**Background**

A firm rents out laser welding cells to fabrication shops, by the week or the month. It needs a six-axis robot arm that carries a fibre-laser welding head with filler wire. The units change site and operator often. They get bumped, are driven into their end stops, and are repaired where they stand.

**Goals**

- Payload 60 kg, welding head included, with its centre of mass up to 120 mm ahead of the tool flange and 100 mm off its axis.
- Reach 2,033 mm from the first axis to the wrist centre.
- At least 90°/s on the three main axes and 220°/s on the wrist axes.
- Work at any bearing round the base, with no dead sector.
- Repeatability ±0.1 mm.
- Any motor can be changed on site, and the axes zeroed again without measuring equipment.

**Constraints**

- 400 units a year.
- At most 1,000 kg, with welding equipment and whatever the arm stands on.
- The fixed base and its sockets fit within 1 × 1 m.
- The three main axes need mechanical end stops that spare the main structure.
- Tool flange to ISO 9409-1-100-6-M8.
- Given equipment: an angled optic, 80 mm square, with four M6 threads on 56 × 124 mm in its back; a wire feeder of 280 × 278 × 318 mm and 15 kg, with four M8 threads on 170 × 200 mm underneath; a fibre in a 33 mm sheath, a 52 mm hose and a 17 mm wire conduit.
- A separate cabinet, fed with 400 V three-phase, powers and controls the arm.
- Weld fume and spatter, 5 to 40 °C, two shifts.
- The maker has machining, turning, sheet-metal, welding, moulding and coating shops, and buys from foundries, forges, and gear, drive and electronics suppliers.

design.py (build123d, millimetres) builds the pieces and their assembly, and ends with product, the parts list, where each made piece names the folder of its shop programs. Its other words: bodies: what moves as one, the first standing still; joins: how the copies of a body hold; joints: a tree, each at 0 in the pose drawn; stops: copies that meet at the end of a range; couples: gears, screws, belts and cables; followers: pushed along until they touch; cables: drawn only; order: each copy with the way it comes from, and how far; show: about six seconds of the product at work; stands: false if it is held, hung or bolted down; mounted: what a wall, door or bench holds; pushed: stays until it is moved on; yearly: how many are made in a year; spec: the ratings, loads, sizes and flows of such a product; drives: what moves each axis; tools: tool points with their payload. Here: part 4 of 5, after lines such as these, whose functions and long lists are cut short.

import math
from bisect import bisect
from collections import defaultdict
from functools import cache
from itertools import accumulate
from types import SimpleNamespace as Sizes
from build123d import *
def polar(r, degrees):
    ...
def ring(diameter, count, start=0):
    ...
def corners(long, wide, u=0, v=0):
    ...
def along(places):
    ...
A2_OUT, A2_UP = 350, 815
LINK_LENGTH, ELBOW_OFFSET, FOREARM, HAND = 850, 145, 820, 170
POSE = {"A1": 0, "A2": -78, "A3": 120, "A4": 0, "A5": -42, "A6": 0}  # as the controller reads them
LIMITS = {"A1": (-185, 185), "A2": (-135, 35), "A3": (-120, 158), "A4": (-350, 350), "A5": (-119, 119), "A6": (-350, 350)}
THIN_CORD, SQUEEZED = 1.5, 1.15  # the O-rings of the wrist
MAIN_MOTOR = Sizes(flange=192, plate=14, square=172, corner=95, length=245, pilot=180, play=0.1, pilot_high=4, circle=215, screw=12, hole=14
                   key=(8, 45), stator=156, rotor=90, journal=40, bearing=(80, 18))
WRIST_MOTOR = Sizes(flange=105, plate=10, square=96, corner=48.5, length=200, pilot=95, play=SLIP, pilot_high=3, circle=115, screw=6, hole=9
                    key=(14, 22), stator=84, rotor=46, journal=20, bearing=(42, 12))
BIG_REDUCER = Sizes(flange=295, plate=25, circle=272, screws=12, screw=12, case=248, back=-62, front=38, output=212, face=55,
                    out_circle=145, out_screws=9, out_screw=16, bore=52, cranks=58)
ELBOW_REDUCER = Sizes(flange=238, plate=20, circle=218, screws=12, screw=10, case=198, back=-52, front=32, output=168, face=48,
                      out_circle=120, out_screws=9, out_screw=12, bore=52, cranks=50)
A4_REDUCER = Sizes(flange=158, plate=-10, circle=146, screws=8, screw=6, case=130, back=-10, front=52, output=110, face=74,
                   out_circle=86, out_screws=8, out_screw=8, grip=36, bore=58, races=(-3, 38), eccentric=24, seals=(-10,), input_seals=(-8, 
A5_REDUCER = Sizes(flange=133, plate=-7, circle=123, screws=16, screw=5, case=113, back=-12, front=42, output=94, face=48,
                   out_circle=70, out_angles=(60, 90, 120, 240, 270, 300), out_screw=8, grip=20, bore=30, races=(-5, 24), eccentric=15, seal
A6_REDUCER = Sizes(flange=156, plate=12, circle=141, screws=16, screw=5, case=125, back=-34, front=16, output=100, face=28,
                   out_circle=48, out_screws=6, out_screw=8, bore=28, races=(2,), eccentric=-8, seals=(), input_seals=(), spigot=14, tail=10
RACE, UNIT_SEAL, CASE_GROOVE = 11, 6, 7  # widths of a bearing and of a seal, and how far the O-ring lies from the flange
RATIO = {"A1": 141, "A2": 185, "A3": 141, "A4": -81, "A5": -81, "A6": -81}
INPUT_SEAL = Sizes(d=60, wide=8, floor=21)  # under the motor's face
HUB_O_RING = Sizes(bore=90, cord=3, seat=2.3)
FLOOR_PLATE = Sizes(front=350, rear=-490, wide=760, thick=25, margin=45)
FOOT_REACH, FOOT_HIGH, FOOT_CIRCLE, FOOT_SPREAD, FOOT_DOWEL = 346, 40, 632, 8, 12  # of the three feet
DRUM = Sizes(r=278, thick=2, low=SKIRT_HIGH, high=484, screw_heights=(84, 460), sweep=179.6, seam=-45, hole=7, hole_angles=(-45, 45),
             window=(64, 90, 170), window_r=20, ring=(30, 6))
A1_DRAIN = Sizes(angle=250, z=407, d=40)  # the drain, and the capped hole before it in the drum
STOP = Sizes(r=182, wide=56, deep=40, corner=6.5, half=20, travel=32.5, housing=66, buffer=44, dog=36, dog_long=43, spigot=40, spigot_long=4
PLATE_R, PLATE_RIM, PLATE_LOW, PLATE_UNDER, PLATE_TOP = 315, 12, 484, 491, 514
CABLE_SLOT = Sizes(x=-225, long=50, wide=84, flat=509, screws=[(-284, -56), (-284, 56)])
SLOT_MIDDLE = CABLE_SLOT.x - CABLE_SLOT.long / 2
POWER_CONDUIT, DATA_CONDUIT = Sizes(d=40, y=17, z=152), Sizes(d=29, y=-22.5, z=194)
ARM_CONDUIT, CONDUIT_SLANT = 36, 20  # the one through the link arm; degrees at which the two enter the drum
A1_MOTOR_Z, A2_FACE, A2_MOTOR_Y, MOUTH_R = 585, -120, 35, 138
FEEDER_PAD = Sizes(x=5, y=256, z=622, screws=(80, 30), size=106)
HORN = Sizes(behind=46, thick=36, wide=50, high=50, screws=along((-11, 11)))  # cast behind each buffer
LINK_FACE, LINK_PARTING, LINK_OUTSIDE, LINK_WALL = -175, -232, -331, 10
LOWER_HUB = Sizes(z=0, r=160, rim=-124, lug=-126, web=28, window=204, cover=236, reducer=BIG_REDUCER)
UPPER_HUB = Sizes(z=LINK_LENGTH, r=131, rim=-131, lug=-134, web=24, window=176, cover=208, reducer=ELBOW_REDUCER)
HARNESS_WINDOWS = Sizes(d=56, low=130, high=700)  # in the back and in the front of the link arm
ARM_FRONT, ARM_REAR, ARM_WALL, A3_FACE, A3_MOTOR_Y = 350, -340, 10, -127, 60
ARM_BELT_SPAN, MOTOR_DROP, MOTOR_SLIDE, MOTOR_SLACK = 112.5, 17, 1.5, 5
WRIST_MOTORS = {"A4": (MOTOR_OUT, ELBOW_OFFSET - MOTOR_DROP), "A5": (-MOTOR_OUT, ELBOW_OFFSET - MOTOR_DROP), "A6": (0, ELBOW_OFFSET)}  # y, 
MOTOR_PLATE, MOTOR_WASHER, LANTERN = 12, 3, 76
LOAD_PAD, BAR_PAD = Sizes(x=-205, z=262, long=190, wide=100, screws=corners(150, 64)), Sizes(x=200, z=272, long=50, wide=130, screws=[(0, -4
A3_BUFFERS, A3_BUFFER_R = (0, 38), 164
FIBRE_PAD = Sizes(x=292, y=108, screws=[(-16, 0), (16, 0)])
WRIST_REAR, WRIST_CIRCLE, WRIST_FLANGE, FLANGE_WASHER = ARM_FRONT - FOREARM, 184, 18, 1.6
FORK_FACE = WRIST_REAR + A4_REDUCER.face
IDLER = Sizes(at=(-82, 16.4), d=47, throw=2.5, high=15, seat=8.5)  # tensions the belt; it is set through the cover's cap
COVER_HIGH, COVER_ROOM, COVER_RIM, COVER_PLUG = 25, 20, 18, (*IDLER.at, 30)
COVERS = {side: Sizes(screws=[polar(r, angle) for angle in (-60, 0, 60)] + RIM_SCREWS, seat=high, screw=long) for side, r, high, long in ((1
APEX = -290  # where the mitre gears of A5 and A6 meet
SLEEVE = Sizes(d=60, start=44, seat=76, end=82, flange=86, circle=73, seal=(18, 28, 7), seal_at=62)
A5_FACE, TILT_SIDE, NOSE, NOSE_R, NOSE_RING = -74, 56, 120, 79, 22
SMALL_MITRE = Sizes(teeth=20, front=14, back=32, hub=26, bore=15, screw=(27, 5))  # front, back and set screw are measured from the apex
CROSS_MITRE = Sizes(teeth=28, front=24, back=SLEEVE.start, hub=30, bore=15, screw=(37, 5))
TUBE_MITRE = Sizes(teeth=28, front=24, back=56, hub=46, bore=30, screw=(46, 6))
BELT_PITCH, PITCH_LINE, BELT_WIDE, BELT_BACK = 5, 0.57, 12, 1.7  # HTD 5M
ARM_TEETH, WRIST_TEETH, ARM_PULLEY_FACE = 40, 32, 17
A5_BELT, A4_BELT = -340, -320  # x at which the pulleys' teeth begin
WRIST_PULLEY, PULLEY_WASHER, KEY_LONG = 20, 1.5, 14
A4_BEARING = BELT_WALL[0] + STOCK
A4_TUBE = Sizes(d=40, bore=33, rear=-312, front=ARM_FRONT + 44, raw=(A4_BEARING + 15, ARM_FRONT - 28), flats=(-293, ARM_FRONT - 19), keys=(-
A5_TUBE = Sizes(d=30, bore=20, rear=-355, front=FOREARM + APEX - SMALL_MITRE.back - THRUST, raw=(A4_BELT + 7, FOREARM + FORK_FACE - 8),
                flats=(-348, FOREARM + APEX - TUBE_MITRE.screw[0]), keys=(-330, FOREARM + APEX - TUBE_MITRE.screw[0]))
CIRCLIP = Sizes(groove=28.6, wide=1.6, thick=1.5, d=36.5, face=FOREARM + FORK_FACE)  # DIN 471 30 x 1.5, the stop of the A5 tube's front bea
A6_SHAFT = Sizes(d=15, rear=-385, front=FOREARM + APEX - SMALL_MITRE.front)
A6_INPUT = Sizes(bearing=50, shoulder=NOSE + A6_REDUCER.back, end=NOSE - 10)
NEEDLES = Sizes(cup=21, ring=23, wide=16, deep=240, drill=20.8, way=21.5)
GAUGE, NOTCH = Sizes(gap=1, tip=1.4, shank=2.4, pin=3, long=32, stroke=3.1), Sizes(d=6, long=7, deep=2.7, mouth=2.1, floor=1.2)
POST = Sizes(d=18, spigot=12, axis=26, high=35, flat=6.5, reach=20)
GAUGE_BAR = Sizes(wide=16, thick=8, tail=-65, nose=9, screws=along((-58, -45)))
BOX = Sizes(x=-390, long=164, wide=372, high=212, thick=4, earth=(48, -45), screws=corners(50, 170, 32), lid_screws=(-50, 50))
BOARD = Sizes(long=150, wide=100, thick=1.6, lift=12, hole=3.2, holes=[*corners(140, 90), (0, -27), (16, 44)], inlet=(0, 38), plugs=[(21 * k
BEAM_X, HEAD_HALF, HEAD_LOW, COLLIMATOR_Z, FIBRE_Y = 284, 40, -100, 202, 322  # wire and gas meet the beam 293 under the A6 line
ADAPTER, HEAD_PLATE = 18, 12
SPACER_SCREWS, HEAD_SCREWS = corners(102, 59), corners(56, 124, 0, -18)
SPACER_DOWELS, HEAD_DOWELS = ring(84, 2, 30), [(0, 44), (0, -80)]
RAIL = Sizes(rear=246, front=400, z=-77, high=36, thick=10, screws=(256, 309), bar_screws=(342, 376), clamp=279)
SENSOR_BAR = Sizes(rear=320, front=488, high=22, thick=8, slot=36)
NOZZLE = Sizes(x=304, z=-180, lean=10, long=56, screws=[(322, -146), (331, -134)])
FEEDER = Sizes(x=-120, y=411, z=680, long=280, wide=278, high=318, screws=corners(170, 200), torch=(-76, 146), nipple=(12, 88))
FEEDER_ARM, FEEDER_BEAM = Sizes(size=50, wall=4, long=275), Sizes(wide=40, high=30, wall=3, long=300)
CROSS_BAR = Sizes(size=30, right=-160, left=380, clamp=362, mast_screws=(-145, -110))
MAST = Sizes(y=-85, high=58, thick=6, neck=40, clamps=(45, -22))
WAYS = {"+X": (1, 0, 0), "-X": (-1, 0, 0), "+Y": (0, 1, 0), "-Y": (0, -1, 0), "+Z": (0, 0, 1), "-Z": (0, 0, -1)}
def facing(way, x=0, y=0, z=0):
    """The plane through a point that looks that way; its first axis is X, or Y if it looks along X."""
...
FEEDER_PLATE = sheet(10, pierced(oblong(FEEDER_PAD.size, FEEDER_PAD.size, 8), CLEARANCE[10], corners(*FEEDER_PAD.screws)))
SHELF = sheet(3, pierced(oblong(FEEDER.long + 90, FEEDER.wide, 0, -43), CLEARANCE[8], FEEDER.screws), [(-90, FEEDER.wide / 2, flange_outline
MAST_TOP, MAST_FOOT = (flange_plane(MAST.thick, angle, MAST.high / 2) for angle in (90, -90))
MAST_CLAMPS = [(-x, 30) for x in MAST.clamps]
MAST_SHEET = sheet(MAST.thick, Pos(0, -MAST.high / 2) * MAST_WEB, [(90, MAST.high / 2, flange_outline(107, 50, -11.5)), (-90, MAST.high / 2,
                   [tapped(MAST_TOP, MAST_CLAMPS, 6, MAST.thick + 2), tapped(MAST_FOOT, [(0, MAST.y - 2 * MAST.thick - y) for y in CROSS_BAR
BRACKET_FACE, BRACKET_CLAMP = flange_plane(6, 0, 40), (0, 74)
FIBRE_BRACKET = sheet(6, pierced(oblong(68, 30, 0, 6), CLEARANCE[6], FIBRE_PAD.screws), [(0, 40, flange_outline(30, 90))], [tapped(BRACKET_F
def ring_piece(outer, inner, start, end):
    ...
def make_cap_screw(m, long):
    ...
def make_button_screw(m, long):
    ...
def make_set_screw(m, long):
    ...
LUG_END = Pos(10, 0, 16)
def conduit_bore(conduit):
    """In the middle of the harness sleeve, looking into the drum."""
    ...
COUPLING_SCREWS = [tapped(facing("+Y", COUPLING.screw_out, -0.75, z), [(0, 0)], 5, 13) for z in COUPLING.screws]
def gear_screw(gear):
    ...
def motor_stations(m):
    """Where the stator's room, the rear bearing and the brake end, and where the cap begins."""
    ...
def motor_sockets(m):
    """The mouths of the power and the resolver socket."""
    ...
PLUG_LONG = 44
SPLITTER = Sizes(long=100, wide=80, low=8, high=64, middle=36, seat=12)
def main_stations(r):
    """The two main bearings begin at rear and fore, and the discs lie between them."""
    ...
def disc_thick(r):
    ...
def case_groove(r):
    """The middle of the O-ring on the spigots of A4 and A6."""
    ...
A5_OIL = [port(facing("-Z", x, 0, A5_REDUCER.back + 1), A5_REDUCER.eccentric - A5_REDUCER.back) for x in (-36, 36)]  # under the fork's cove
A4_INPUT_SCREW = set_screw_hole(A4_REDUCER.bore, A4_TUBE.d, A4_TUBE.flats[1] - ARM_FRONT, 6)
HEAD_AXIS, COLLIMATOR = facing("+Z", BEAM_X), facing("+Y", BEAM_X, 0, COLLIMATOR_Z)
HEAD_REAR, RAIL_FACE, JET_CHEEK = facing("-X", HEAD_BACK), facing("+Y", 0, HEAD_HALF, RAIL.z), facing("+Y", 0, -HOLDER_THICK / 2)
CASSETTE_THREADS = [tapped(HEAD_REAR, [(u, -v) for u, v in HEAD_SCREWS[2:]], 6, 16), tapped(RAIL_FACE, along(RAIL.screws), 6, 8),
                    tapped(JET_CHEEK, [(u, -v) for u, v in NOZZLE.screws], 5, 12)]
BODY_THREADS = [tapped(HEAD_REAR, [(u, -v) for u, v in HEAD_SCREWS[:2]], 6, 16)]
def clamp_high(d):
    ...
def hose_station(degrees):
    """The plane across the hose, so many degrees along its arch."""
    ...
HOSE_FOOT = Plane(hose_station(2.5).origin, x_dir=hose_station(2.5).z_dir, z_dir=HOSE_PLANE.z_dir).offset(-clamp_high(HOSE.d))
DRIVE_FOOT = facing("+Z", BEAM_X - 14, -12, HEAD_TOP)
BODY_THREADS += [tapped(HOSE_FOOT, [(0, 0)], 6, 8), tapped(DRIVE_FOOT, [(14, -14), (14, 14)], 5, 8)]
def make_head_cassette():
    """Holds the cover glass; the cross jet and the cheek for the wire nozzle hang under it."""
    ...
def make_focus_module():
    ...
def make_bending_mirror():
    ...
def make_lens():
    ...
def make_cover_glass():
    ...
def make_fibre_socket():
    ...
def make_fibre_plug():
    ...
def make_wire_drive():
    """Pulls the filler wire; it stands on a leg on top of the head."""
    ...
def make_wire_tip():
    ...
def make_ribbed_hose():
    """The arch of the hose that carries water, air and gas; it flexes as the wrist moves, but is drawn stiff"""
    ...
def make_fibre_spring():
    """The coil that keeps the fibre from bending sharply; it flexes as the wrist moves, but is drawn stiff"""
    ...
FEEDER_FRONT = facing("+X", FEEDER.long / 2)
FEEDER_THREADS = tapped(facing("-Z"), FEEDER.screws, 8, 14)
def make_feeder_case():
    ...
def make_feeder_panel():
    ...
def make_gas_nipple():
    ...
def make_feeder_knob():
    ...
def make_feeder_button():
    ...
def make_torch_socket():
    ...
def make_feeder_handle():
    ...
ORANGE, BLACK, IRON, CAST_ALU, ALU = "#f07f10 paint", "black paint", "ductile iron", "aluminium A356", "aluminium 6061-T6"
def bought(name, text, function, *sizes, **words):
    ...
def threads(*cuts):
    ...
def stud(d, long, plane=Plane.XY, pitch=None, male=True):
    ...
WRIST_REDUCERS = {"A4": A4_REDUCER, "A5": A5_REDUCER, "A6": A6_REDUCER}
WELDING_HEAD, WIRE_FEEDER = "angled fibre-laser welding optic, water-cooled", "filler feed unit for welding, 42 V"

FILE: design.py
bought("Focus module", WELDING_HEAD, make_focus_module, finish=BLACK, grams=700)
bought("Head cassette", WELDING_HEAD, make_head_cassette, finish="#55503f paint", material="aluminium", grams=1000, threads=threads(*CASSETTE_THREADS))
bought("Bending mirror", WELDING_HEAD, make_bending_mirror, finish="copper", grams=400)
bought("Lens", WELDING_HEAD, make_lens, finish="clear", material="glass", grams=22)
bought("Cover glass", WELDING_HEAD, make_cover_glass, finish="clear", material="glass", grams=10)
bought("Fibre socket", WELDING_HEAD, make_fibre_socket, finish="#12804a paint", grams=300)
bought("Fibre plug", WELDING_HEAD, make_fibre_plug, finish="stainless steel", grams=600)
bought("Wire drive", "wire pull unit 42 V", make_wire_drive, finish="#b02030 paint", grams=900)
bought("Wire tip", "guide tip M3 x 30 for 1.2 mm filler", make_wire_tip, finish="blackened steel", grams=2, threads=[stud(3, 7)])
bought("Ribbed hose", "corrugated polyurethane conduit NW 52", make_ribbed_hose, finish="black plastic", material="TPU", grams=280)
bought("Fibre guard", "coiled bend guard for a laser fibre", make_fibre_spring, finish="#dcd8d0 paint", material="spring steel", grams=580)
bought("Guard band", "crimp ring 37 x 7", ring_piece, 39, 37.3, 0, 7, finish="stainless steel", grams=6)
bought("Feeder case", WIRE_FEEDER, make_feeder_case, finish="#f0dc50 paint", grams=14000, threads=threads(FEEDER_THREADS))
bought("Feeder panel", WIRE_FEEDER, make_feeder_panel, finish="#e8e2dc paint", grams=650)
bought("Gas nipple", WIRE_FEEDER, make_gas_nipple, finish="nickel", grams=20)
bought("Feeder knob", WIRE_FEEDER, make_feeder_knob, finish="black plastic", grams=8)
bought("Feeder button", WIRE_FEEDER, make_feeder_button, finish="black plastic", grams=3)
bought("Feeder handle", WIRE_FEEDER, make_feeder_handle, finish="black plastic", grams=120)
bought("Torch socket", WIRE_FEEDER, make_torch_socket, finish="black plastic", grams=500)


BASE = Pos(0, 0, FLOOR_PLATE.thick) * Rot(0, 0, 180)
COLUMN = BASE * Rot(0, 0, POSE["A1"])
LINK = COLUMN * Pos(A2_OUT, 0, A2_UP) * Rot(0, POSE["A2"] + 90, 0)
ARM = LINK * Pos(0, 0, LINK_LENGTH) * Rot(0, POSE["A3"] - 90, 0)
FORK = ARM * Pos(FOREARM, 0, ELBOW_OFFSET) * Rot(POSE["A4"], 0, 0)
TILT = FORK * Rot(0, POSE["A5"], 0)
FLANGE = TILT * Rot(POSE["A6"], 0, 0)
FRAMES = {"base": BASE, "column": COLUMN, "link arm": LINK, "arm": ARM, "fork": FORK, "tilt": TILT, "flange": FLANGE}
PLACES, BODIES, JOINS, GROUPS = defaultdict(list), defaultdict(list), [], []


def on(body, plane=Plane.XY, z=0):
    return FRAMES[body] * plane.offset(z).location


def normal(place):
    return list(place.z_axis.direction)


def put(piece, body, place, spots=((0, 0),)):
    """Sets copies of a piece on a body, and gives their names."""
    names = [f"{piece}-{len(PLACES[piece]) + k + 1}" for k in range(len(spots))]
    PLACES[piece] += [place * Pos(*spot) for spot in spots]
    BODIES[body] += names
    return names


def last(piece):
    return f"{piece}-{len(PLACES[piece])}"


def step(names, place, travel):
    """The copies come along the place's Z: from above it, or from below if travel is negative."""
    return [{"put": names, "from": [math.copysign(1, travel) * v for v in normal(place)], "travel": abs(travel)}]


def fit(piece, body, place, travel=60, spots=((0, 0),), to=None, how="press", way=None):
    names = put(piece, body, place, spots)
    JOINS.extend([name, to, how] for name in names if to)
    return step(names, way or place, travel)


def group(steps, place, travel):
    """Built aside, then put on as one."""
    GROUPS.append(name := f"{steps[0].get('put', ['unit'])[0].rpartition('-')[0].lower()} group {len(GROUPS) + 1}")
    return [{"group": name, "steps": steps}, *step(["@" + name], place, travel)]


SCREW_KINDS = {"Cap": ("ISO4762", make_cap_screw, "blackened steel"), "Button": ("ISO7380", make_button_screw, "zinc steel"), "Set": ("ISO4026", make_set_screw, "blackened steel")}


def screws(m, long, body, place, spots=((0, 0),), kind="Cap", deep=10):
    """deep: how far their tips must rise over the work to be clear of it."""
    standard, function, finish = SCREW_KINDS[kind]
    return fit(bought(f"{kind} screw M{m}x{long}", f"{standard} M{m}x{long}", function, m, long, finish=finish), body, place, long + deep, spots)


def flange_screws(m, long, body, place, spots):
    """They come in from the side, on their washers, because something stands over them."""
    outward = lambda spot: list((place * Pos(*spot)).position - place.position)
    names = lambda spot: (put("Flange washer", body, place, [spot]), screws(m, long, body, place * Pos(0, 0, FLANGE_WASHER), [spot])[0]["put"])
    return [{"put": name, "path": [[(long + 1) * v for v in normal(place)], outward(spot)]} for spot in spots for name in names(spot)]


def set_screw(hole, wall, long, body, place):
    """Its tip bears on the shaft, so far under the hub's outside."""
    return screws(hole.d, long, body, place * hole.plane.offset(long - wall).location, kind="Set")


def oil_plugs(body, *holes, frame=None):
    return [s for cut in holes for s in fit("Oil plug", body, (frame or FRAMES[body]) * cut.plane.offset(-2).location, 20, cut.spots)]


EARTH_ENDS = {}


def earth(name, body, place):
    EARTH_ENDS[name] = place * LUG_END
    return fit("Earth lug", body, place, 20) + screws(6, 8, body, place * Pos(0, 0, 1))


def gauge(body, place, reach):
    """The cartridge, locked by a nut on the place; reach: how far under it the notch passes."""
    return fit("Gauge cartridge", body, place * Pos(0, 0, GAUGE.gap - reach), reach + 2) + fit("Gauge nut", body, place, 45)


def gauge_post(body, plane, link):
    place = on(body, plane)
    unit, entry = group(fit("Gauge post", body, place, to=link) + gauge(body, place * POST_FLAT.location, POST.flat + POST.reach), place, 15)
    between_the_cheeks = {"put": entry["put"], "path": [list(place.z_axis.direction * 15), list(place.y_axis.direction * 100)]}
    return [unit, between_the_cheeks if body == "fork" else entry]


def gauge_bar(body, place, above):
    top = place * Pos(0, 0, GAUGE_BAR.thick)
    return fit("Gauge bar", body, place, 15) + screws(5, 16, body, top, GAUGE_BAR.screws) + gauge(body, top, GAUGE_BAR.thick + above)


def notch(body, place, link, turn=0):
    return fit("Notch pin", body, place * Rot(0, 0, turn), 10, to=link)


def bearing(number, place, travel, inner, outer):
    """inner and outer: the body that each ring turns with, and the copy that it is pressed on, if any."""
    names = []
    for ring_, (body, seat_) in (("inner", inner), ("outer", outer)):
        names += put(f"Bearing {number} {ring_} ring", body, place)
        if seat_:
            JOINS.append([names[-1], seat_, "press"])
    return step(names, place, travel)


def mitre_gear(gear, body, place):
    size, flat = ("Small", 0) if gear is SMALL_MITRE else ("Cross", 0) if gear is CROSS_MITRE else ("Tube", 1)
    return fit(f"{size} mitre gear", body, place, -40) + set_screw(gear_screw(gear), (gear.hub - gear.bore) / 2 + flat, 8 if flat else 5, body, place)


def keys(body, place, heights, shaft, d=15):
    return [s for z in heights for s in fit("Key" if d == 15 else "Low key", body, place * radial(0, d / 2, z).location, 6, to=shaft)]


# ================================================================ units
PLUG_ENDS, MOTORS = {}, {}


def servomotor(axis, size, m, body, place):
    """The motor without its two plugs; it notes where they end."""
    at = motor_stations(m)
    names = [name for part in ("case", "stator", "brake", "resolver") for name in put(f"{size} motor {part}", body, place)]
    names += put(f"{size} motor bearing", body, place, [(0, 0, at.front), (0, 0, at.wall)]) + put(f"{size} motor rotor", "A6 shaft" if axis == "A6" else f"{axis} rotor", place)
    MOTORS[axis] = Sizes(body=body, place=place, by=[names[1], names[-1]])
    PLUG_ENDS[axis] = [place * mouth.offset(PLUG_LONG).location for mouth in motor_sockets(m)]
    return step(names, place, -10)


def motor_screws_and_plugs(axis, m):
    body, place = MOTORS[axis].body, MOTORS[axis].place
    back = place * facing("-Z", z=-m.plate).location
    washers = [] if m is MAIN_MOTOR else fit("Motor washer", body, back, 400, motor_spots(m))
    return [*washers, *screws(m.screw, 20 if washers else 30, body, back * Pos(0, 0, MOTOR_WASHER if washers else 0), motor_spots(m), deep=400),
            *(s for end in PLUG_ENDS[axis] for s in fit("Motor plug", body, end * Pos(0, 0, -PLUG_LONG), 15))]


def main_motor(axis, body, seat_plane, x_dir):
    place, rotor = on(body, Plane(seat_plane.origin, x_dir=x_dir, z_dir=-seat_plane.z_dir)), f"{axis} rotor"
    return [*fit("Input seal", body, on(body, seat_plane, -INPUT_SEAL.floor), 300, to="Arm housing-1" if body == "arm" else "Rotating column-1"),
            *group([*servomotor(axis, "Main", MAIN_MOTOR, body, place), *fit(f"{axis} reducer input", rotor, place),
                    *screws(12, 30, rotor, place * Pos(0, 0, MAIN_MOTOR.shaft_long + 10))], place, -350), *motor_screws_and_plugs(axis, MAIN_MOTOR)]


def main_reducer(size, r, body, place, driven, output):
    """place and output are the same frame, turned as the case's and as the carrier's body stands."""
    at = main_stations(r)
    names = put(f"{size} reducer case", body, place) + put(f"{size} reducer bearing", body, place, [(0, 0, at.rear), (0, 0, at.fore)])
    names += put(f"{size} reducer carrier", driven, output) + put(f"{size} reducer crank", driven, output, ring(2 * r.cranks, 3))
    names += put(f"{size} reducer disc", driven, output, [(0, 0, at.rear + at.wide), (0, 0, at.fore - disc_thick(r))])
    return [*group([*step(names, place, 10), *fit(f"{size} output seal", body, place * Pos(0, 0, r.front - 9.5), 40, to=names[0]),
                    *fit(f"{size} O-ring", body, place * Pos(0, 0, -10), -60)], place, 100),
            *screws(r.screw, 45, body, place * Pos(0, 0, r.plate), case_spots(r))]


def wrist_reducer(axis, body, place, output, input_, travel):
    """output and input_: the body and the place of each. The seals' lips look toward the eccentric."""
    r = WRIST_REDUCERS[axis]
    lip = lambda z: (facing("+Z", z=z) if z > r.eccentric else facing("-Z", z=z + UNIT_SEAL)).location
    names = put(f"{axis} reducer case", body, place) + put(f"{axis} reducer bearing", body, place, [(0, 0, z) for z in r.races])
    names += put(f"{axis} reducer output", *output) + put(f"{axis} reducer input", *input_)
    names += [name for z in r.seals for name in put("A5 output seal" if axis == "A5" else "A4 rear seal", body, place * lip(z))]
    names += [name for z in r.input_seals for name in put(f"{axis} input seal", output[0], output[1] * lip(z))]
    extras = oil_plugs(output[0], *A5_OIL, frame=output[1]) if axis == "A5" else fit(f"{axis} O-ring", body, place * Pos(0, 0, case_groove(r)), -travel)
    return group(step(names, place, 10) + extras, place, travel)


def hub_screws(hub):
    r = hub.reducer
    return screws(r.out_screw, 50 if hub is LOWER_HUB else 40, "link arm", on("link arm", facing("-Y", 0, LINK_FACE - hub.web, hub.z)), output_spots(r))


def wrist_belt(side, *shafts):
    """Both pulleys, the slack belt over them, and the washers that keep it on. shafts: the body, the x and the turn of each."""
    ends = [(body, on("fork", cheek_face(side, PULLEY_END, x)) * Rot(0, 0, turn)) for body, x, turn in shafts]
    steps = [s for body, end in ends for s in fit("Wrist pulley", body, end, 30)]
    steps += fit("Wrist belt", "fork", on("fork", cheek_face(side, PULLEY_END - 0.5 - BELT_WIDE)), 20)
    return steps + [s for body, end in ends for s in fit("Pulley washer", body, end, 10) + screws(5, 10, body, end * Pos(0, 0, PULLEY_WASHER), kind="Button")]


BELTED = {1: [], -1: []}


def bevel_cartridge(body, side, x, gear, mesh=0):
    """A cross shaft on two bearings in a sleeve, with a mitre gear inside; a lip seal and an O-ring keep its grease from the belt."""
    place = on("fork", cheek_face(side, 0, x))
    turned_, small = place * Rot(0, 0, mesh + 180 / gear.teeth), gear is SMALL_MITRE
    steps = fit("A6 cross shaft" if small else "A5 cross shaft", body, turned_)
    shaft, sleeve = steps[0]["put"][0], put("Bevel sleeve", "fork", place)
    steps += bearing("6002", place * Pos(0, 0, SLEEVE.start), -50, (body, shaft), ("fork", *sleeve)) + step(sleeve, place, 70)
    steps += fit("Sleeve O-ring", "fork", place * Pos(0, 0, SLEEVE.seat - SQUEEZED / 2), -70) + fit("Sleeve seal", "fork", place * Pos(0, 0, SLEEVE.seal_at), 45, to=sleeve[0])
    steps += bearing("6002", place * Pos(0, 0, SLEEVE.end - 9), 40, (body, shaft), ("fork", *sleeve))
    steps += fit("Gear spacer", body, place, -40) if small else []
    steps += keys(body, turned_, cross_shaft_keys(gear), shaft) + mitre_gear(gear, body, turned_)
    BELTED[side].append((body, x, mesh + 180 / gear.teeth))
    return [*group(steps, place, 90), *screws(5, 16, "fork", place * Pos(0, 0, SLEEVE.end), SLEEVE_SPOTS)]


# ================================================================ order of assembly
def base_and_column():
    base, column, a1 = on("base"), on("column"), on("base", BASE_FACE)
    dog = on("column", DOG_SEAT)
    return [*fit("Floor plate", "base", on("base", z=-FLOOR_PLATE.thick)), *fit("Foot dowel", "base", on("base", z=2 - FLOOR_PLATE.thick), spots=FOOT_DOWELS, to="Floor plate-1"),
            *fit("Base frame", "base", base), *screws(20, 60, "base", on("base", z=FOOT_HIGH), FOOT_SPOTS),
            *oil_plugs("base", A1_OIL), *notch("base", on("base", A1_NOTCH), "Base frame-1"), *sliding_stop(),
            *drum(), *main_reducer("Big", BIG_REDUCER, "base", a1, "column", on("column", BASE_FACE)),
            *group([*fit("Rotating column", "column", column), *fit("Stop dog", "column", dog, to="Rotating column-1"),
                    *fit("Hub O-ring", "column", on("column", A1_OUTPUT, -HUB_O_RING.seat / 2)), *oil_plugs("column", A2_OIL), *fit("Vent plug", "column", on("column", A1_VENT.plane, -2), 20),
                    *gauge("column", on("column", A1_GAUGE), A1_GAUGE.origin.Z - A1_NOTCH.origin.Z), *gauge_post("column", A2_GAUGE, "Rotating column-1"),
                    *fit("Rating plate", "column", on("column", RATING_FACE), 10, to="Rotating column-1", how="glue")], column, 150),
            *screws(16, 50, "column", on("column", A1_MOTOR, -22), output_spots(BIG_REDUCER), deep=400), *main_motor("A1", "column", A1_MOTOR, (1, 0, 0))]


def sliding_stop():
    floor = on("base", BASE_FACE, -STOP.deep)
    steps = fit("Stop slider", "stop slider", floor)
    for shoe in SHOE_PLACES:
        end = floor * shoe * SHOE_FACE.offset(-SHOE.sunk).location
        steps += fit("Stop shoe", "stop slider", floor * shoe, 20, way=end) + screws(5, 20, "stop slider", end, kind="Button")
    return group(steps, floor, 60)


def drum():
    steps = []
    for piece, angle in (("Front drum half", DRUM.seam + 90), ("Rear drum half", DRUM.seam + 270)):
        steps += fit(piece, "base", on("base") * Rot(0, 0, angle), 320, way=on("base", radial(angle, 0, 0)))
    for z in DRUM.screw_heights:
        if z > DRUM.screw_heights[0]:
            steps += fit("Drum ring", "base", on("base", z=z) * Rot(0, 0, DRUM.seam))
        for angle in DRUM_SCREWS:
            steps += screws(6, 8, "base", on("base", radial(angle, DRUM.r + DRUM.thick, z)), kind="Button")
    return steps + fit("Belt cap", "base", on("base", radial(A1_DRAIN.angle, DRUM.r + DRUM.thick, A1_DRAIN.z)), 20, to="Rear drum half-1")


def a2_buffers():
    """Each is squeezed against its horn; the screws only keep it there."""
    return [s for face in HORN_FACES for s in fit("A2 buffer", "column", on("column", face), way=on("column", A2_CASE)) + screws(8, 45, "column", on("column", horn_back(face)), HORN.screws)]


def buffers(body, plane, radius, angles):
    places = [on(body, plane) * Rot(0, 0, angle) * Pos(radius, 0) for angle in angles]
    return [s for place in places for s in fit("Stop buffer", body, place) + screws(10, 40, body, place * Pos(0, 0, 25), along((-12, 12)))]


def link_arm_and_arm():
    a2, a3 = on("link arm", facing("-Y", y=A2_FACE)), on("arm", A3_CASE)
    steps = [*main_reducer("Big", BIG_REDUCER, "column", on("column", A2_CASE), "link arm", a2), *a2_buffers(),
             *group([*fit("Link arm", "link arm", LINK), *oil_plugs("link arm", *map(hub_drains, HUBS)), *earth("link arm", "link arm", on("link arm", LINK_EARTH)),
                     *(s for plane in LINK_NOTCHES for s in notch("link arm", on("link arm", plane), "Link arm-1")),
                     *(s for hub in HUBS for s in fit("Hub O-ring", "link arm", on("link arm", facing("+Y", 0, LINK_FACE - HUB_O_RING.seat / 2, hub.z))))], a2, 120), *hub_screws(LOWER_HUB),
             *main_motor("A2", "column", A2_MOTOR, (1, 0, 0)),
             *group([*fit("Arm housing", "arm", ARM), *oil_plugs("arm", *A3_OIL), *gauge_post("arm", A3_GAUGE, "Arm housing-1"),
                     *main_reducer("Elbow", ELBOW_REDUCER, "arm", a3, "link arm", on("link arm", facing("-Y", 0, A3_FACE, LINK_LENGTH))),
                     *buffers("arm", A3_CASE, A3_BUFFER_R, A3_BUFFERS)], a3, -120), *hub_screws(UPPER_HUB), *main_motor("A3", "arm", A3_MOTOR, (0, 0, 1))]
    for hub, piece in zip(HUBS, ("Lower hub cover", "Upper hub cover")):
        face = on("link arm", facing("-Y", 0, LINK_OUTSIDE, hub.z))
        steps += fit(piece, "link arm", face) + screws(5, 10, "link arm", face * Pos(0, 0, 3), cover_spots(hub), "Button")
    return steps


def tilt_unit():
    line, nose, face = on("tilt", facing("+X")), on("tilt", TILT_NOSE), on("flange", facing("+X", HAND))
    ring_seat = nose * Pos(0, 0, A6_REDUCER.plate)
    return [*fit("Tilt housing", "tilt", TILT), *oil_plugs("tilt", *TILT_OIL), *notch("tilt", on("tilt", A5_NOTCH), "Tilt housing-1"),
            *bearing("61812", on("tilt", cheek_face(1, TILT_SIDE - 10)), 30, ("fork", "Bevel sleeve-1"), ("tilt", "Tilt housing-1")),
            *group([*fit("A6 input shaft", "A6 input", line), *bearing("6204", line * Pos(0, 0, A6_INPUT.bearing), -60, ("A6 input", "A6 input shaft-1"), ("tilt", "Tilt housing-1")),
                    *keys("A6 input", line, A6_INPUT_KEYS, "A6 input shaft-1"), *mitre_gear(SMALL_MITRE, "A6 input", line)], line, 120),
            *wrist_reducer("A6", "tilt", nose, ("flange", on("flange", TILT_NOSE)), ("A6 input", nose), 50),
            *group([*fit("Nose ring", "tilt", ring_seat), *fit("A6 output seal", "tilt", ring_seat * Pos(0, 0, 4), 30, to="Nose ring-1")], nose, 40),
            *screws(5, 35, "tilt", ring_seat * Pos(0, 0, 10), case_spots(A6_REDUCER)),
            *fit("Tool flange", "flange", face), *screws(8, 20, "flange", face * Pos(0, 0, -14.5), output_spots(A6_REDUCER)),
            *notch("flange", face * A6_NOTCH.location, "Tool flange-1", 90)]


def shaft_unit():
    """The A5 tube with the A6 shaft inside it."""
    line, apex = on("arm", A4_LINE), on("fork", facing("-X", APEX))
    at = lambda z: line * Pos(0, 0, z)
    needles = zip(("Needle bearing", "Needle bearing", "Front needle bearing"), NEEDLE_SEATS, (-20, NEEDLES.deep + 5, 20))
    return [*fit("A5 shaft", "A5 shaft", line), *(s for piece, z, travel in needles for s in fit(piece, "A5 shaft", at(z), travel, to="A5 shaft-1")),
            *fit("Circlip", "A5 shaft", at(CIRCLIP.face), 80), *bearing("6206", at(CIRCLIP.face), 90, ("A5 shaft", "A5 shaft-1"), ("fork", "Fork-1")),
            *fit("Tube spacer", "A5 shaft", apex, -70), *keys("A5 shaft", line, A5_TUBE.keys[1:], "A5 shaft-1", A5_TUBE.d), *mitre_gear(TUBE_MITRE, "A5 shaft", apex),
            *group([*fit("A6 shaft", "A6 shaft", line), *keys("A6 shaft", line, [A6_SHAFT_KEY], "A6 shaft-1"), *mitre_gear(SMALL_MITRE, "A6 shaft", apex),
                    *fit("Thrust bearing", "A5 shaft", at(A5_TUBE.front), -900)], line, 900)]


IDLERS = {1: "A6 idler", -1: "A5 idler"}


def wrist_unit():
    line, a4, a5 = on("arm", A4_LINE), on("arm", ARM_NOSE), on("fork", facing("+Y", y=A5_FACE))
    behind = lambda place, z: place * facing("-Z", z=z).location
    steps = [*fit("Fork", "fork", FORK), *oil_plugs("fork", FORK_OIL, *CHEEK_HOLES), *notch("fork", on("fork", A4_NOTCH), "Fork-1", 90), *gauge_post("fork", A5_GAUGE, "Fork-1"),
             *group(shaft_unit(), line, -130), *group(tilt_unit(), line, 200), *gauge_bar("tilt", on("tilt", A6_GAUGE), A6_NOTCH.origin.X - A6_GAUGE.origin.Y),
             *wrist_reducer("A5", "fork", a5, ("tilt", on("tilt", facing("+Y", y=A5_FACE))), ("A5 input", a5), -70),
             *screws(5, 20, "fork", behind(a5, A5_REDUCER.plate), case_spots(A5_REDUCER)),
             *screws(8, 40, "tilt", on("tilt", A5_OUTPUT, A5_REDUCER.grip), output_spots(A5_REDUCER)),
             *bevel_cartridge("A6 pivot shaft", 1, 0, SMALL_MITRE, POSE["A5"]), *bevel_cartridge("A6 cross shaft", 1, APEX, SMALL_MITRE),
             *bevel_cartridge("A5 cross shaft", -1, APEX, CROSS_MITRE), *wrist_belt(1, *BELTED[1]), *wrist_belt(-1, *BELTED[-1], ("A5 input", 0, 0))]
    for (side, idler), piece in zip(IDLERS.items(), ("Fork cover", "Right fork cover")):
        cover = on("fork", cheek_face(side))
        foot = cover * Pos(*IDLER.at)
        steps += group([*fit("Idler eccentric", "fork", foot), *bearing("6204", foot * Pos(0, 0, 1), 30, ("fork", last("Idler eccentric")), (idler, None))], foot, 30)
        steps += screws(6, 20, "fork", cover * Pos(0, 0, IDLER.seat), IDLER_SCREW) + fit(piece, "fork", cover)
        steps += screws(5, COVERS[side].screw, "fork", cover * Pos(0, 0, COVERS[side].seat), COVERS[side].screws)
        steps += fit("Cover cap", "fork", cover * Pos(*COVER_PLUG[:2], COVER_HIGH - 1.5), 15, to=last(piece))
    tube, hub = line * Rot(0, 0, -90), a4 * Rot(0, 0, -90)
    steps += group([*fit("Wrist housing", "arm", a4), *oil_plugs("arm", *A4_OIL, frame=a4),
                    *wrist_reducer("A4", "arm", a4, ("fork", on("fork", facing("+X", WRIST_REAR))), ("A4 shaft", hub), -90),
                    *screws(6, 25, "arm", behind(a4, A4_REDUCER.plate), case_spots(A4_REDUCER)),
                    *fit("A4 output seal", "arm", a4 * Pos(0, 0, A4_REDUCER.front), 30, to="Wrist housing-1")], line, -830)
    return [*steps, *screws(8, 60, "fork", behind(a4, A4_REDUCER.face - A4_REDUCER.grip), output_spots(A4_REDUCER)),
            *gauge_bar("arm", a4 * A4_GAUGE.location, A4_NOTCH.origin.Y - A4_GAUGE.origin.X),
            *group([*fit("A4 shaft", "A4 shaft", tube), *keys("A4 shaft", tube, A4_TUBE.keys[1:], "A4 shaft-1", A4_TUBE.d)], tube, -800),
            *set_screw(A4_INPUT_SCREW, (A4_REDUCER.bore - A4_TUBE.d) / 2 + 1, 8, "A4 shaft", hub)]


def wrist_motor(axis):
    face, (y, z) = ARM_REAR - MOTOR_PLATE - LANTERN * (axis == "A6"), WRIST_MOTORS[axis]
    place = on("arm", facing("+X", face, y, z))
    motor = servomotor(axis, "Wrist", WRIST_MOTOR, "arm", place * Rot(0, 0, 180 * (axis != "A6")))
    if axis == "A6":
        return group(motor, place, -80) + motor_screws_and_plugs(axis, WRIST_MOTOR)
    sizes, teeth = (A4_MOTOR_PULLEY, A4_BELT) if axis == "A4" else (A5_MOTOR_PULLEY, A5_BELT)
    hub = place * Pos(0, 0, teeth + ARM_PULLEY_FACE - face) * Rot(0, 0, 180)
    unit, entry = group(motor + fit(f"{axis} motor pulley", f"{axis} rotor", hub) + set_screw(sizes.holes[0], 8.5, 8, f"{axis} rotor", hub), place, -80)
    # Past the lantern's head, toward the middle, into the slack belt, and outward until the belt is taut
    inward, back = (on("arm", A4_LINE, face).position - place.position).normalized() * MOTOR_SLACK, -place.z_axis.direction
    return [unit, {"put": entry["put"], "path": [list(move) for move in (inward, back * 40, -inward, back * 60)]}, *motor_screws_and_plugs(axis, WRIST_MOTOR)]


def arm_belt(axis, x):
    """It is hung on its centre pulley while the arm's back is open."""
    y, z = WRIST_MOTORS[axis]
    return fit("Arm belt", "arm", on("arm", A4_LINE, x + (ARM_PULLEY_FACE - BELT_WIDE) / 2) * Rot(0, 0, math.degrees(math.atan2(z - ELBOW_OFFSET, y))), -90)

def wrist_and_its_motors():
    line, plate = on("arm", A4_LINE), on("arm", ARM_BACK)
    a4_pulley, a5_pulley = (on("arm", Plane((x, 0, ELBOW_OFFSET), x_dir=WAYS[first], z_dir=WAYS["-X"])) for x, first in ((A4_BELT, "-Z"), (A5_BELT, "+Y")))
    coupling, lantern = on("arm", A4_LINE, A6_SHAFT.rear), plate * Pos(0, 0, MOTOR_PLATE)
    return [*group(wrist_unit(), line, 760), *flange_screws(8, 40, "arm", on("arm", ARM_NOSE, WRIST_FLANGE), WRIST_SCREWS),
            *bearing("6008", on("arm", A4_LINE, A4_BEARING), -140, ("A4 shaft", "A4 shaft-1"), ("arm", "Arm housing-1")),
            *keys("A4 shaft", line * Rot(0, 0, -90), A4_TUBE.keys[:1], "A4 shaft-1", A4_TUBE.d),
            *fit("A4 pulley", "A4 shaft", a4_pulley, 120), *set_screw(A4_PULLEY.holes[0], 10, 8, "A4 shaft", a4_pulley), *arm_belt("A4", A4_BELT),
            *bearing("61806", on("arm", A4_LINE, A4_BELT), -90, ("A5 shaft", "A5 shaft-1"), ("A4 shaft", "A4 pulley-1")),
            *keys("A5 shaft", line, A5_TUBE.keys[:1], "A5 shaft-1", A5_TUBE.d),
            *fit("A5 pulley", "A5 shaft", a5_pulley, 80), *set_screw(A5_PULLEY.holes[0], 10, 8, "A5 shaft", a5_pulley), *arm_belt("A5", A5_BELT),
            *fit("Thrust bearing", "A5 shaft", on("arm", ARM_BACK, ARM_REAR - A5_TUBE.rear), 50),
            *fit("Plate dowel", "arm", plate * Pos(0, 0, -10), 20, PLATE_DOWELS, to="Arm housing-1"),
            *fit("Coupling", "A6 shaft", coupling, -40, to="A6 shaft-1", how="clamp"),
            *(s for screw in COUPLING_SCREWS for s in screws(5, 16, "A6 shaft", coupling * screw.plane.offset(6).location)),
            *group([*fit("Motor plate", "arm", plate), *fit("Motor lantern", "arm", lantern), *screws(6, 20, "arm", plate * facing("-Z", z=6.5).location, LANTERN_SPOTS)], plate, 100),
            *screws(8, 25, "arm", lantern, PLATE_SCREWS), *earth("arm", "arm", lantern * Pos(*PLATE_EARTH)), *wrist_motor("A4"), *wrist_motor("A5"), *wrist_motor("A6"),
            *screws(8, 8, "arm", lantern * KEY_HOLE.plane.offset(-3).location, kind="Set"),
            *(s for face in BELT_FACES for s in fit("Belt cap", "arm", on("arm", face), 20, to="Arm housing-1"))]


TRAY_PLACE = BASE * Pos(BOX.x, 0, FOOT_HIGH)
SLEEVE_PLACE = TRAY_PLACE * BOX_FRONT.location * Pos(*BOX_WINDOW, -BOX.thick)
PANEL_LUG = TRAY_PLACE * BOX_PANEL.location * facing("-Z", *PANEL_EARTH, -BOX.thick).location
LINK_WINDOWS = [facing("-X", -145, LINK_PARTING, HARNESS_WINDOWS.low), facing("+X", 117, LINK_PARTING, HARNESS_WINDOWS.high)]


def electrics():
    board, panel = TRAY_PLACE * BOARD_PLACE, TRAY_PLACE * BOX_PANEL.location
    # The cables go in whole: their plugs, 28 across, pass the link arm's windows one after the other, and the splitters and grommets then close round them
    splitters = (("column", on("column", COLUMN_SPLITTER)), ("arm", on("arm", ARM_SPLITTER) * Rot(0, 0, 90)))
    steps = [*(s for body, place in splitters for s in fit("Harness splitter", body, place, 15) + screws(8, 25, body, place * Pos(0, 0, SPLITTER.seat), deep=55)),
             *fit("Harness clamp", "column", on("column", facing("+Z", SLOT_MIDDLE, 0, PLATE_UNDER)), 40, to="Rotating column-1", how="snap"),
             *(s for window in LINK_WINDOWS for s in fit("Harness grommet", "link arm", on("link arm", window), 35, to="Link arm-1")),
             *fit("Slot cover", "column", on("column", facing("-Z", z=CABLE_SLOT.flat + SLOT_COVER.thick)), -40),
             *screws(6, 10, "column", on("column", SLOT_FLAT, SLOT_COVER.thick), CABLE_SLOT.screws, "Button"),
             *fit("Connector tray", "base", TRAY_PLACE), *screws(6, 12, "base", TRAY_PLACE * Pos(0, 0, TRAY.thick), BOX.screws),
             *fit("Harness sleeve", "base", SLEEVE_PLACE, -40, to="Rear drum half-1"),
             *earth("base", "base", TRAY_PLACE * Pos(*BOX.earth)), *earth("column", "column", on("column", COLUMN_EARTH)),
             *screws(6, 12, "base", panel, [PANEL_EARTH]), *fit("Earth lug", "base", PANEL_LUG, 20), *fit("Earth nut", "base", PANEL_LUG * Pos(0, 0, 1), 20),
             *fit("Standoff", "base", board, 20, BOARD.holes), *fit("Resolver board", "base", board * Pos(0, 0, BOARD.lift)),
             *screws(3, 6, "base", board * Pos(0, 0, BOARD.lift + BOARD.thick), BOARD.holes)]
    for piece, socket in (("Motor socket", X30), ("Data socket", X31)):
        steps += fit(piece, "base", panel * Pos(*socket.at), 30) + screws(socket.screw, 8, "base", panel * Pos(*socket.at, 4), socket.screws)
    steps += fit("Connector hood", "base", TRAY_PLACE * facing("-Z", z=BOX.high).location, -BOX.high - 3)
    return steps + [s for side in BOX_SIDES for s in screws(4, 6, "base", TRAY_PLACE * side.offset(HOOD.thick).location, LID_SPOTS, "Button")]


def welding_head():
    face, plate = on("flange", facing("+X", HAND)), on("flange", facing("+X", HEAD_BACK - HEAD_PLATE))
    beam, collimator, rail = on("flange", HEAD_AXIS), on("flange", COLLIMATOR), on("flange", RAIL_FACE)
    optic = [name for piece in ("Head body", "Focus module", "Head cassette", "Bending mirror") for name in put(piece, "flange", FLANGE)]
    optic += put("Fibre socket", "flange", collimator) + put("Fibre plug", "flange", collimator) + put("Lens", "flange", collimator * Pos(0, 0, 60))
    optic += put("Lens", "flange", beam * Pos(0, 0, -35)) + put("Cover glass", "flange", beam * Pos(0, 0, HEAD_LOW + 10))
    holder = on("flange", facing("-Y", y=HOLDER_THICK / 2))
    nozzle, clip = holder * NOZZLE_SEAT.location * Rot(180, 0, 0), rail * Pos(RAIL.clamp, 0, RAIL.thick) * Rot(0, 0, 90)
    tube = on("flange", Plane((RAIL.clamp, HEAD_HALF + RAIL.thick + clamp_high(GAS_TUBE.d), RAIL.z), x_dir=(0, -1, 0), z_dir=(0, 0, 1)))
    return [*fit("Flange dowel", "flange", face * Pos(*DOWEL_SPOT[0], -8), 20, to="Tool flange-1"), *fit("Head adapter", "flange", face),
             *screws(8, 20, "flange", face * Pos(0, 0, ADAPTER - 9), TOOL_SPOTS),
             *group([*fit("Head spacer", "flange", face * Pos(0, 0, ADAPTER)), *fit("Head dowel", "flange", face * Pos(0, 0, ADAPTER - 8), -15, SPACER_DOWELS, "Head spacer-1"),
                     *fit("Head dowel", "flange", plate * Pos(0, 0, -10), 15, SPACER_DOWELS, "Head spacer-1")], face, 30),
             *group([*step(optic, beam, 10),
                     *(s for spot, part in zip(HEAD_DOWELS, ("Head body-1", "Head cassette-1")) for s in fit("Head dowel", "flange", plate * Pos(0, 0, HEAD_PLATE - 8), -15, [spot], part)),
                     *fit("Head plate", "flange", plate, -30),
                     *screws(6, 20, "flange", on("flange", HEAD_REAR, HEAD_PLATE - 6.5), [(u, -v) for u, v in HEAD_SCREWS])], face, 60),
             *screws(8, 70, "flange", plate * Pos(0, 0, HEAD_PLATE), SPACER_SCREWS),
             *fit("Side rail", "flange", rail), *screws(6, 12, "flange", rail * Pos(0, 0, 5), along(RAIL.screws)),
             *fit("Sensor bar", "flange", rail * Pos(0, 0, RAIL.thick)), *screws(6, 16, "flange", rail * Pos(0, 0, RAIL.thick + SENSOR_BAR.thick), along(RAIL.bar_screws), "Button"),
             *group([*fit("Nozzle holder", "flange", holder), *fit("Wire nozzle", "flange", nozzle, -20, to="Nozzle holder-1", how="solder"),  # silver solder
                     *fit("Wire tip", "flange", nozzle * WIRE_WAY[1].plane.location, 20)], holder, -80),
             *screws(5, 25, "flange", on("flange", JET_CHEEK, HOLDER_THICK), [(u, -v) for u, v in NOZZLE.screws]),
             *fit("Gas tube clamp", "flange", clip, 15), *fit("Gas tube", "flange", tube, -200, to="Gas tube clamp-1", how="clamp"),
             *fit("Gas fitting", "flange", tube * Pos(0, 0, GAS_TUBE.above), 20, to="Gas tube-1", how="clamp"),
            *fit("Wire drive", "flange", on("flange", DRIVE_FOOT)), *screws(5, 12, "flange", on("flange", DRIVE_FOOT, 5), BODY_THREADS[-1].spots),
             *fit("Arch clamp", "flange", on("flange", HOSE_FOOT), 10),
             *fit("Ribbed hose", "flange", FLANGE, 25, to="Arch clamp-1", how="clamp", way=on("flange", hose_station(1))),
             # The band is crimped over the guard's end turn, and squeezes it onto the plug's nose
            *group([*fit("Fibre guard", "flange", FLANGE, 20, to="Fibre plug-1", how="crimp", way=collimator),
                    *fit("Guard band", "flange", collimator * Pos(0, 0, FIBRE_Y - 1), -15, to="Fibre guard-1", how="crimp")], collimator, 20)]


BAR_TOP = BAR_PAD.z + CROSS_BAR.size
MAST_PLACE = on("arm", facing("-Y", BAR_PAD.x, MAST.y, BAR_TOP + MAST.high / 2 + 2 * MAST_SHEET.thick))
MAST_SEATS = [MAST_PLACE * MAST_TOP.location * Pos(*spot) * Rot(0, 0, 90) for spot in MAST_CLAMPS]
FIBRE_SEAT = on("arm", FIBRE_FACE) * BRACKET_FACE.location * Pos(*BRACKET_CLAMP) * Rot(0, 0, 50)
CONDUIT_SEAT = on("arm", facing("-Z", BAR_PAD.x, CROSS_BAR.clamp, BAR_PAD.z))
FEEDER_PLACE = COLUMN * Pos(FEEDER.x, FEEDER.y, FEEDER.z)


def hose_holders():
    bar, top = on("arm", facing("+Y", BAR_PAD.x, 0, BAR_TOP - CROSS_BAR.size / 2)), on("arm", facing("+Z", BAR_PAD.x, 0, BAR_TOP))
    return [*group([*fit("Cross bar", "arm", bar), *fit("Hose mast", "arm", MAST_PLACE, way=top),
                    *screws(5, 35, "arm", on("arm", facing("-Z", BAR_PAD.x, 0, BAR_PAD.z)), [(0, -y) for y in CROSS_BAR.mast_screws]),
                    *fit("Hose clamp", "arm", MAST_SEATS[0], 15), *fit("Fibre clamp", "arm", MAST_SEATS[1], 15), *fit("Conduit clamp", "arm", CONDUIT_SEAT, 15)], top, 60),
            *screws(8, 45, "arm", top, BAR_PAD.screws), *fit("Fibre bracket", "arm", on("arm", FIBRE_FACE)),
            *screws(6, 16, "arm", on("arm", FIBRE_FACE, FIBRE_BRACKET.thick), FIBRE_PAD.screws), *fit("Fibre clamp", "arm", FIBRE_SEAT, 15)]


def wire_feeder():
    pad, up, front = on("column", FEEDER_FACE), on("column"), FEEDER_PLACE * FEEDER_FRONT.location
    under = SHELF.thick + FEEDER_BEAM.high
    bracket = [*fit("Feeder plate", "column", pad), *fit("Feeder arm", "column", pad * Pos(0, 0, FEEDER_PLATE.thick), to="Feeder plate-1", how="weld"),
               *fit("Feeder beam", "column", FEEDER_PLACE * facing("+X", z=FEEDER_BEAM.high / 2 - under).location, spots=along([v for _, v in FEEDER.screws[1:3]]),
                    to="Feeder arm-1", how="weld", way=up)]
    feeder = put("Feeder case", "column", FEEDER_PLACE) + put("Feeder panel", "column", FEEDER_PLACE) + put("Torch socket", "column", front, [FEEDER.torch])
    feeder += put("Feeder knob", "column", front, [(72, 246), (72, 194)]) + put("Feeder button", "column", front, [(72, v) for v in (140, 100, 60)])
    feeder += put("Feeder handle", "column", FEEDER_PLACE * Pos(0, 30, FEEDER.high)) + put("Gas nipple", "column", front, [FEEDER.nipple])
    return [*group(bracket, pad, 60), *screws(10, 25, "column", pad * Pos(0, 0, FEEDER_PLATE.thick), corners(*FEEDER_PAD.screws)),
            *fit("Feeder shelf", "column", FEEDER_PLACE * facing("-Z").location, -60), *step(feeder, up, 60),
            *screws(8, 16, "column", FEEDER_PLACE * facing("-Z", z=-SHELF.thick - FEEDER_BEAM.wall).location, FEEDER.screws, deep=40)]


ORDER = [*base_and_column(), *link_arm_and_arm(), *wrist_and_its_motors(), *electrics(), *welding_head(), *hose_holders(), *wire_feeder(),
         *fit("Floor anchor", "base", on("base"), spots=ANCHORS)]
JOINS.append(["Coupling-1", MOTORS["A6"].by[1], "clamp"])


# ================================================================ joints and drives
def hinge(name, carrier, body, place, **words):
    return {"name": name, "type": "hinge", "on": carrier, "moves": body, "at": list(place.position), "axis": normal(place), **words}


def main_axis(name, carrier, body, plane):
    return hinge(name, carrier, body, on(body, plane), range=[limit - POSE[name] for limit in LIMITS[name]])


# A shaft that lies on the A4 or the A5 axis is carried round with the next link by its mitre gear, so its angle is counted from that link.
# The A6 motor's rotor, the coupling and the A6 shaft are one body.
JOINTS = [main_axis("A1", "base", "column", BASE_FACE), main_axis("A2", "column", "link arm", facing("+Y", y=A2_FACE)), main_axis("A3", "link arm", "arm", facing("+Y", y=A3_FACE)),
          main_axis("A4", "arm", "fork", facing("+X", WRIST_REAR + 40)), main_axis("A5", "fork", "tilt", facing("+Y")), main_axis("A6", "tilt", "flange", TILT_NOSE),
          hinge("stop slider", "base", "stop slider", on("base", BASE_FACE), range=[-STOP.travel, STOP.travel], lifts_off=True),
          hinge("A4 shaft", "arm", "A4 shaft", on("arm", ARM_NOSE)),
          hinge("A5 input", "fork", "A5 input", on("fork", cheek_face(-1, -A5_FACE))), hinge("A5 cross shaft", "fork", "A5 cross shaft", on("fork", cheek_face(-1, 60, APEX))),
          hinge("A5 shaft", "fork", "A5 shaft", on("fork", facing("+X", FORK_FACE))),
          *(hinge(idler, "fork", idler, on("fork", cheek_face(side)) * Pos(*IDLER.at, 8)) for side, idler in IDLERS.items()),
          hinge("A6 input", "tilt", "A6 input", on("tilt", facing("+X", A6_INPUT.bearing))), hinge("A6 pivot shaft", "tilt", "A6 pivot shaft", on("fork", cheek_face(1, 60))),
          hinge("A6 cross shaft", "fork", "A6 cross shaft", on("fork", cheek_face(1, 60, APEX))), hinge("A6 shaft", "fork", "A6 shaft", on("fork", facing("+X", APEX - 40))),
          *(hinge(f"{axis} rotor", motor.body, f"{axis} rotor", motor.place) for axis, motor in MOTORS.items() if axis != "A6")]


def geared(follows, drive, ratio, *between, **words):
    return {"follows": follows, "drive": drive, "ratio": ratio, "between": between, **words}


def belt_drive(follows, drive, belt_, *between):
    return {"follows": follows, "drive": drive, "between": between, "belt": belt_}


COUPLES = [geared("A1 rotor", "A1", RATIO["A1"], "A1 reducer input-1", "Big reducer crank-1", unit=True),
           geared("A2 rotor", "A2", RATIO["A2"], "A2 reducer input-1", "Big reducer crank-4", unit=True),
           geared("A3 rotor", "A3", RATIO["A3"], "A3 reducer input-1", "Elbow reducer crank-1", unit=True),
           *(geared(body, axis, RATIO[axis], f"{axis} reducer input-1", f"{axis} reducer output-1", unit=True) for axis, body in (("A4", "A4 shaft"), ("A5", "A5 input"), ("A6", "A6 input"))),
           belt_drive("A4 rotor", "A4 shaft", "Arm belt-1", "A4 motor pulley-1", "A4 pulley-1"),
           belt_drive("A5 cross shaft", "A5 input", "Wrist belt-2", "Wrist pulley-3", "Wrist pulley-4"),
           geared("A5 shaft", "A5 cross shaft", 1, "Tube mitre gear-1", "Cross mitre gear-1"),
           belt_drive("A5 rotor", "A5 shaft", "Arm belt-2", "A5 motor pulley-1", "A5 pulley-1"),
           geared("A6 pivot shaft", "A6 input", -1, "Small mitre gear-3", "Small mitre gear-2"),
           belt_drive("A6 cross shaft", "A6 pivot shaft", "Wrist belt-1", "Wrist pulley-2", "Wrist pulley-1"),
           geared("A6 shaft", "A6 cross shaft", 1, "Small mitre gear-1", "Small mitre gear-4"),
           {**belt_drive("A6 idler", "A6 pivot shaft", "Wrist belt-1", "Bearing 6204 outer ring-2", "Wrist pulley-1"), "crossed": True},  # on the belt's back
           {**belt_drive("A5 idler", "A5 input", "Wrist belt-2", "Bearing 6204 outer ring-3", "Wrist pulley-4"), "crossed": True}]

# Rated and peak torque in N m, and degrees a second. The gearing passes 0.85 of the motor's torque in the main axes and 0.77 in the wrist; its own rating is the limit.
# Rated is what an axis holds for good, at rest and at welding speed. Top speed lasts a second or two of a move, on the motor's peak torque.
# A1 is geared for 128 but held to 100, and its drive cuts out when the motor runs a twentieth slower than told, so that its stop can take the blow.
RATINGS = {"A1": (2600, 6000, 100), "A2": (3400, 7800, 102), "A3": (1600, 4000, 128), "A4": (230, 560, 260), "A5": (230, 500, 245), "A6": (230, 500, 322)}
# The wrist's axes are coupled, and the controller makes up for it: the A5 motor turns by A4 - 81 x A5, the A6 motor by A4 + A5 + 81 x A6.
DRIVES = [{"joint": axis, "by": MOTORS[axis].by, "rated": rated, "peak": peak, "speed": speed, "brake": True, **({"with": {"A5": "A4", "A6": "A5"}[axis]} if axis > "A4" else {})}
          for axis, (rated, peak, speed) in RATINGS.items()]


def head_upright(x, y, z):
    """The joints' values that bring the wrist centre to a point over the base's frame, with the head upright and facing forward."""
    turn, out, up = math.atan2(y, x), math.hypot(x, y) - A2_OUT, z - A2_UP
    span, forearm = math.hypot(out, up), math.hypot(FOREARM, ELBOW_OFFSET)
    lean = math.atan2(out, up) - math.acos((LINK_LENGTH ** 2 + span ** 2 - forearm ** 2) / (2 * LINK_LENGTH * span))
    dip = math.atan2(LINK_LENGTH * math.cos(lean) - up, out - LINK_LENGTH * math.sin(lean)) + math.atan2(ELBOW_OFFSET, FOREARM)
    angles = {"A1": turn, "A2": lean - math.pi / 2, "A3": dip - lean + math.pi / 2, "A4": math.atan2(math.sin(turn), math.sin(dip) * math.cos(turn)),
              "A5": -math.acos(math.cos(dip) * math.cos(turn)), "A6": -math.atan2(math.sin(turn) * math.cos(dip), math.sin(dip))}
    return {axis: round(math.degrees(angle) - POSE[axis], 1) for axis, angle in angles.items()}


SEAM_HIGH = 1120
SHOW = [{"move": head_upright(700, -250, 1330), "seconds": 1}, {"move": head_upright(1150, -300, SEAM_HIGH), "seconds": 0.9},
        *({"move": head_upright(1150, y, SEAM_HIGH), "seconds": 0.45, "steady": True} for y in (-150, 0, 150, 300)),
        *({"move": head_upright(x, 300, z), "seconds": 0.45, "steady": True} for x, z in ((1380, 1050), (1610, 980), (1840, 910))),
        {"move": {axis: 0 for axis in POSE}, "seconds": 1.2}]


# ================================================================ cables and hoses
def way(body, *points):
    """Stations (x, y, z) in a link's frame; a fourth entry is the heading there."""
    frame = FRAMES[body]
    turn = lambda heading: (frame * Pos(*WAYS.get(heading, heading))).position - frame.position
    return [(body, (frame * Pos(*point[:3])).position, turn(point[3]) if point[3:] else None) for point in points]


def station(body, place, sense=1):
    return [(body, place.position, place.z_axis.direction * sense)]


def clipped(seat_, d, sense=1):
    """Straight through a clip on the arm."""
    return [s for x in (-12, 12) for s in station("arm", seat_ * facing("+X", sense * x, 0, clamp_high(d)).location, sense)]


def cable(d, finish, stations):
    points, through = [point for _, point, _ in stations], []
    for k, (body, point, heading) in enumerate(stations):
        if heading is None:
            chords = [b - a for a, b in zip(points[max(k - 1, 0):k + 1], points[max(k, 1):k + 2])]
            heading = sum((chord / chord.length ** 2 for chord in chords), Vector())
        through.append([body, list(point), list(heading.normalized())])
    return {"d": d, "finish": finish, "through": through}


JACKET, LOOP_R, LOOP_END = "black rubber", 252, 70


def round_the_pedestal(conduit, lying, high, port_y):
    """From the clamp in the drum's window to that in the column's plate, and over to the splitter. The loop lies in the trough and rolls along
    between pedestal and drum, which guide it, as A1 turns"""
    at = lambda angle, z, sense, r=LOOP_R: (*polar(r, angle), z, (*polar(sense, angle + 90), 0))
    nose = LOOP_END - math.degrees((high - lying) / 2 / LOOP_R)
    slot, end = Vector(SLOT_MIDDLE, conduit.y, COLUMN_SPLITTER.origin.Z + SPLITTER.high), COLUMN_SPLITTER.from_local_coords((-27, port_y, SPLITTER.high))
    crest = (slot + end) / 2 + Vector(0, 0, (end - slot).length / 2)
    return ([s for z in (-22, 16) for s in station("base", SLEEVE_PLACE * conduit_bore(conduit).offset(z).location)]
            + way("base", (*polar(222, 158), conduit.z - 10), at(110, lying, -1, 230), at(LOOP_END + 16, lying, -1, 238), (*polar(LOOP_R + 2, LOOP_END - 8), lying + 66),
                  (*polar(LOOP_R, nose + 6), (lying + high) / 2 + 12, "+Z"))
            + way("column", *(at(angle, high, 1) for angle in (LOOP_END + 4, 110, 147)), (SLOT_MIDDLE, conduit.y, PLATE_LOW, "+Z"), (*slot, "+Z"), (*crest, tuple(end - slot)), (*end, "-Z")))


def to_plugs(axis, sizes, start, *routes):
    """The power and the resolver cable of a motor, from the junction."""
    body = MOTORS[axis].body
    return [cable(d, JACKET, way(body, begin, *route) + station(body, end, -1)) for d, begin, route, end in zip(sizes, start, routes, PLUG_ENDS[axis])]


BOARD_TOP = TRAY_PLACE * BOARD_PLACE * Pos(0, 0, BOARD.lift + BOARD.thick)
HARNESS = [
    cable(POWER_CONDUIT.d, JACKET, station("base", TRAY_PLACE * BOX_PANEL.location * Pos(*X30.at, -20), -1) + round_the_pedestal(POWER_CONDUIT, 58, 360, -16)),
    cable(DATA_CONDUIT.d, JACKET, round_the_pedestal(DATA_CONDUIT, 94, 322, 22)),
    cable(7, JACKET, station("base", TRAY_PLACE * BOX_PANEL.location * Pos(*X31.at, -14), -1) + way("base", (-425, 62, 122)) + station("base", BOARD_TOP * Pos(*BOARD.inlet), -1)),
    *(cable(8, JACKET, station("base", BOARD_TOP * Pos(*plug)) + way("base", (-372, 6 + 9 * k, 158)) + station("base", SLEEVE_PLACE * conduit_bore(DATA_CONDUIT).offset(-22).location * Pos(*spot)))
      for k, (plug, spot) in enumerate(zip(BOARD.plugs, ring(16.4, 6, 180)))),
    cable(ARM_CONDUIT, JACKET, way("column", (-80, -212, 543, "+X"), (45, -305, 595), (-110, -420, 760), (-45, -428, 930), (95, -322, 1005))  # slack for A2
          + way("link arm", (-165, LINK_PARTING, HARNESS_WINDOWS.low, "+X"), (-125, LINK_PARTING, HARNESS_WINDOWS.low, "+X"), (-10, -245, 245, "+Z"),
                (-10, -245, 585, "+Z"), (105, LINK_PARTING, HARNESS_WINDOWS.high, "+X"), (140, LINK_PARTING, HARNESS_WINDOWS.high, "+X"))
          + way("arm", (345, 10, 0), (395, 200, 88), (220, 150, 112), (51, 130, 147), (-60, 140, 158), (-165, 178, 118), (-235, 165, 35), (-250, 50, 12, "-Y"))),
    *to_plugs("A1", (13, 8), [(-112, -180, 571, "+Z"), (-112, -200, 571, "+Z")], [(-122, -135, 700)], [(-135, -145, 730)]),
    *to_plugs("A2", (13, 8), [(-94, -180, 571, "+Z"), (-94, -200, 571, "+Z")], [(-150, -110, 690), (-165, 20, 700), (-95, 165, 725), (70, 205, 800)],
              [(-150, -115, 705), (-165, 20, 715), (-100, 175, 738), (70, 220, 808)]),
    *to_plugs("A3", (13, 8), [(-210, 5, 12, "+X"), (-210, -15, 12, "+X")], [(-150, 60, -80), (-112, 165, -128)], [(-145, 50, -95), (-110, 200, -140)]),
    *(c for axis, side in (("A4", 1), ("A5", -1)) for c in to_plugs(axis, (10, 8), [(-290, side * 32, 12, "-X"), (-290, side * 18, 12, "-X")], [(-365, side * 80, 22)], [(-370, side * 58, 18)])),
    *to_plugs("A6", (9, 8), [(-290, side * 8, 26, "-X") for side in (-1, 1)], *([(-368, side * 35, 42), (-385, side * 57.5, 125, "+Z"), (-385, side * 57.5, 160, "+Z"), (-432, side * 40, 211)] for side in (-1, 1)))]

GREEN_YELLOW = "#9fbf20 plastic"
X30_EARTH = TRAY_PLACE * BOX_PANEL.location * Pos(*X30.at, -20) * Pos(48, 0)
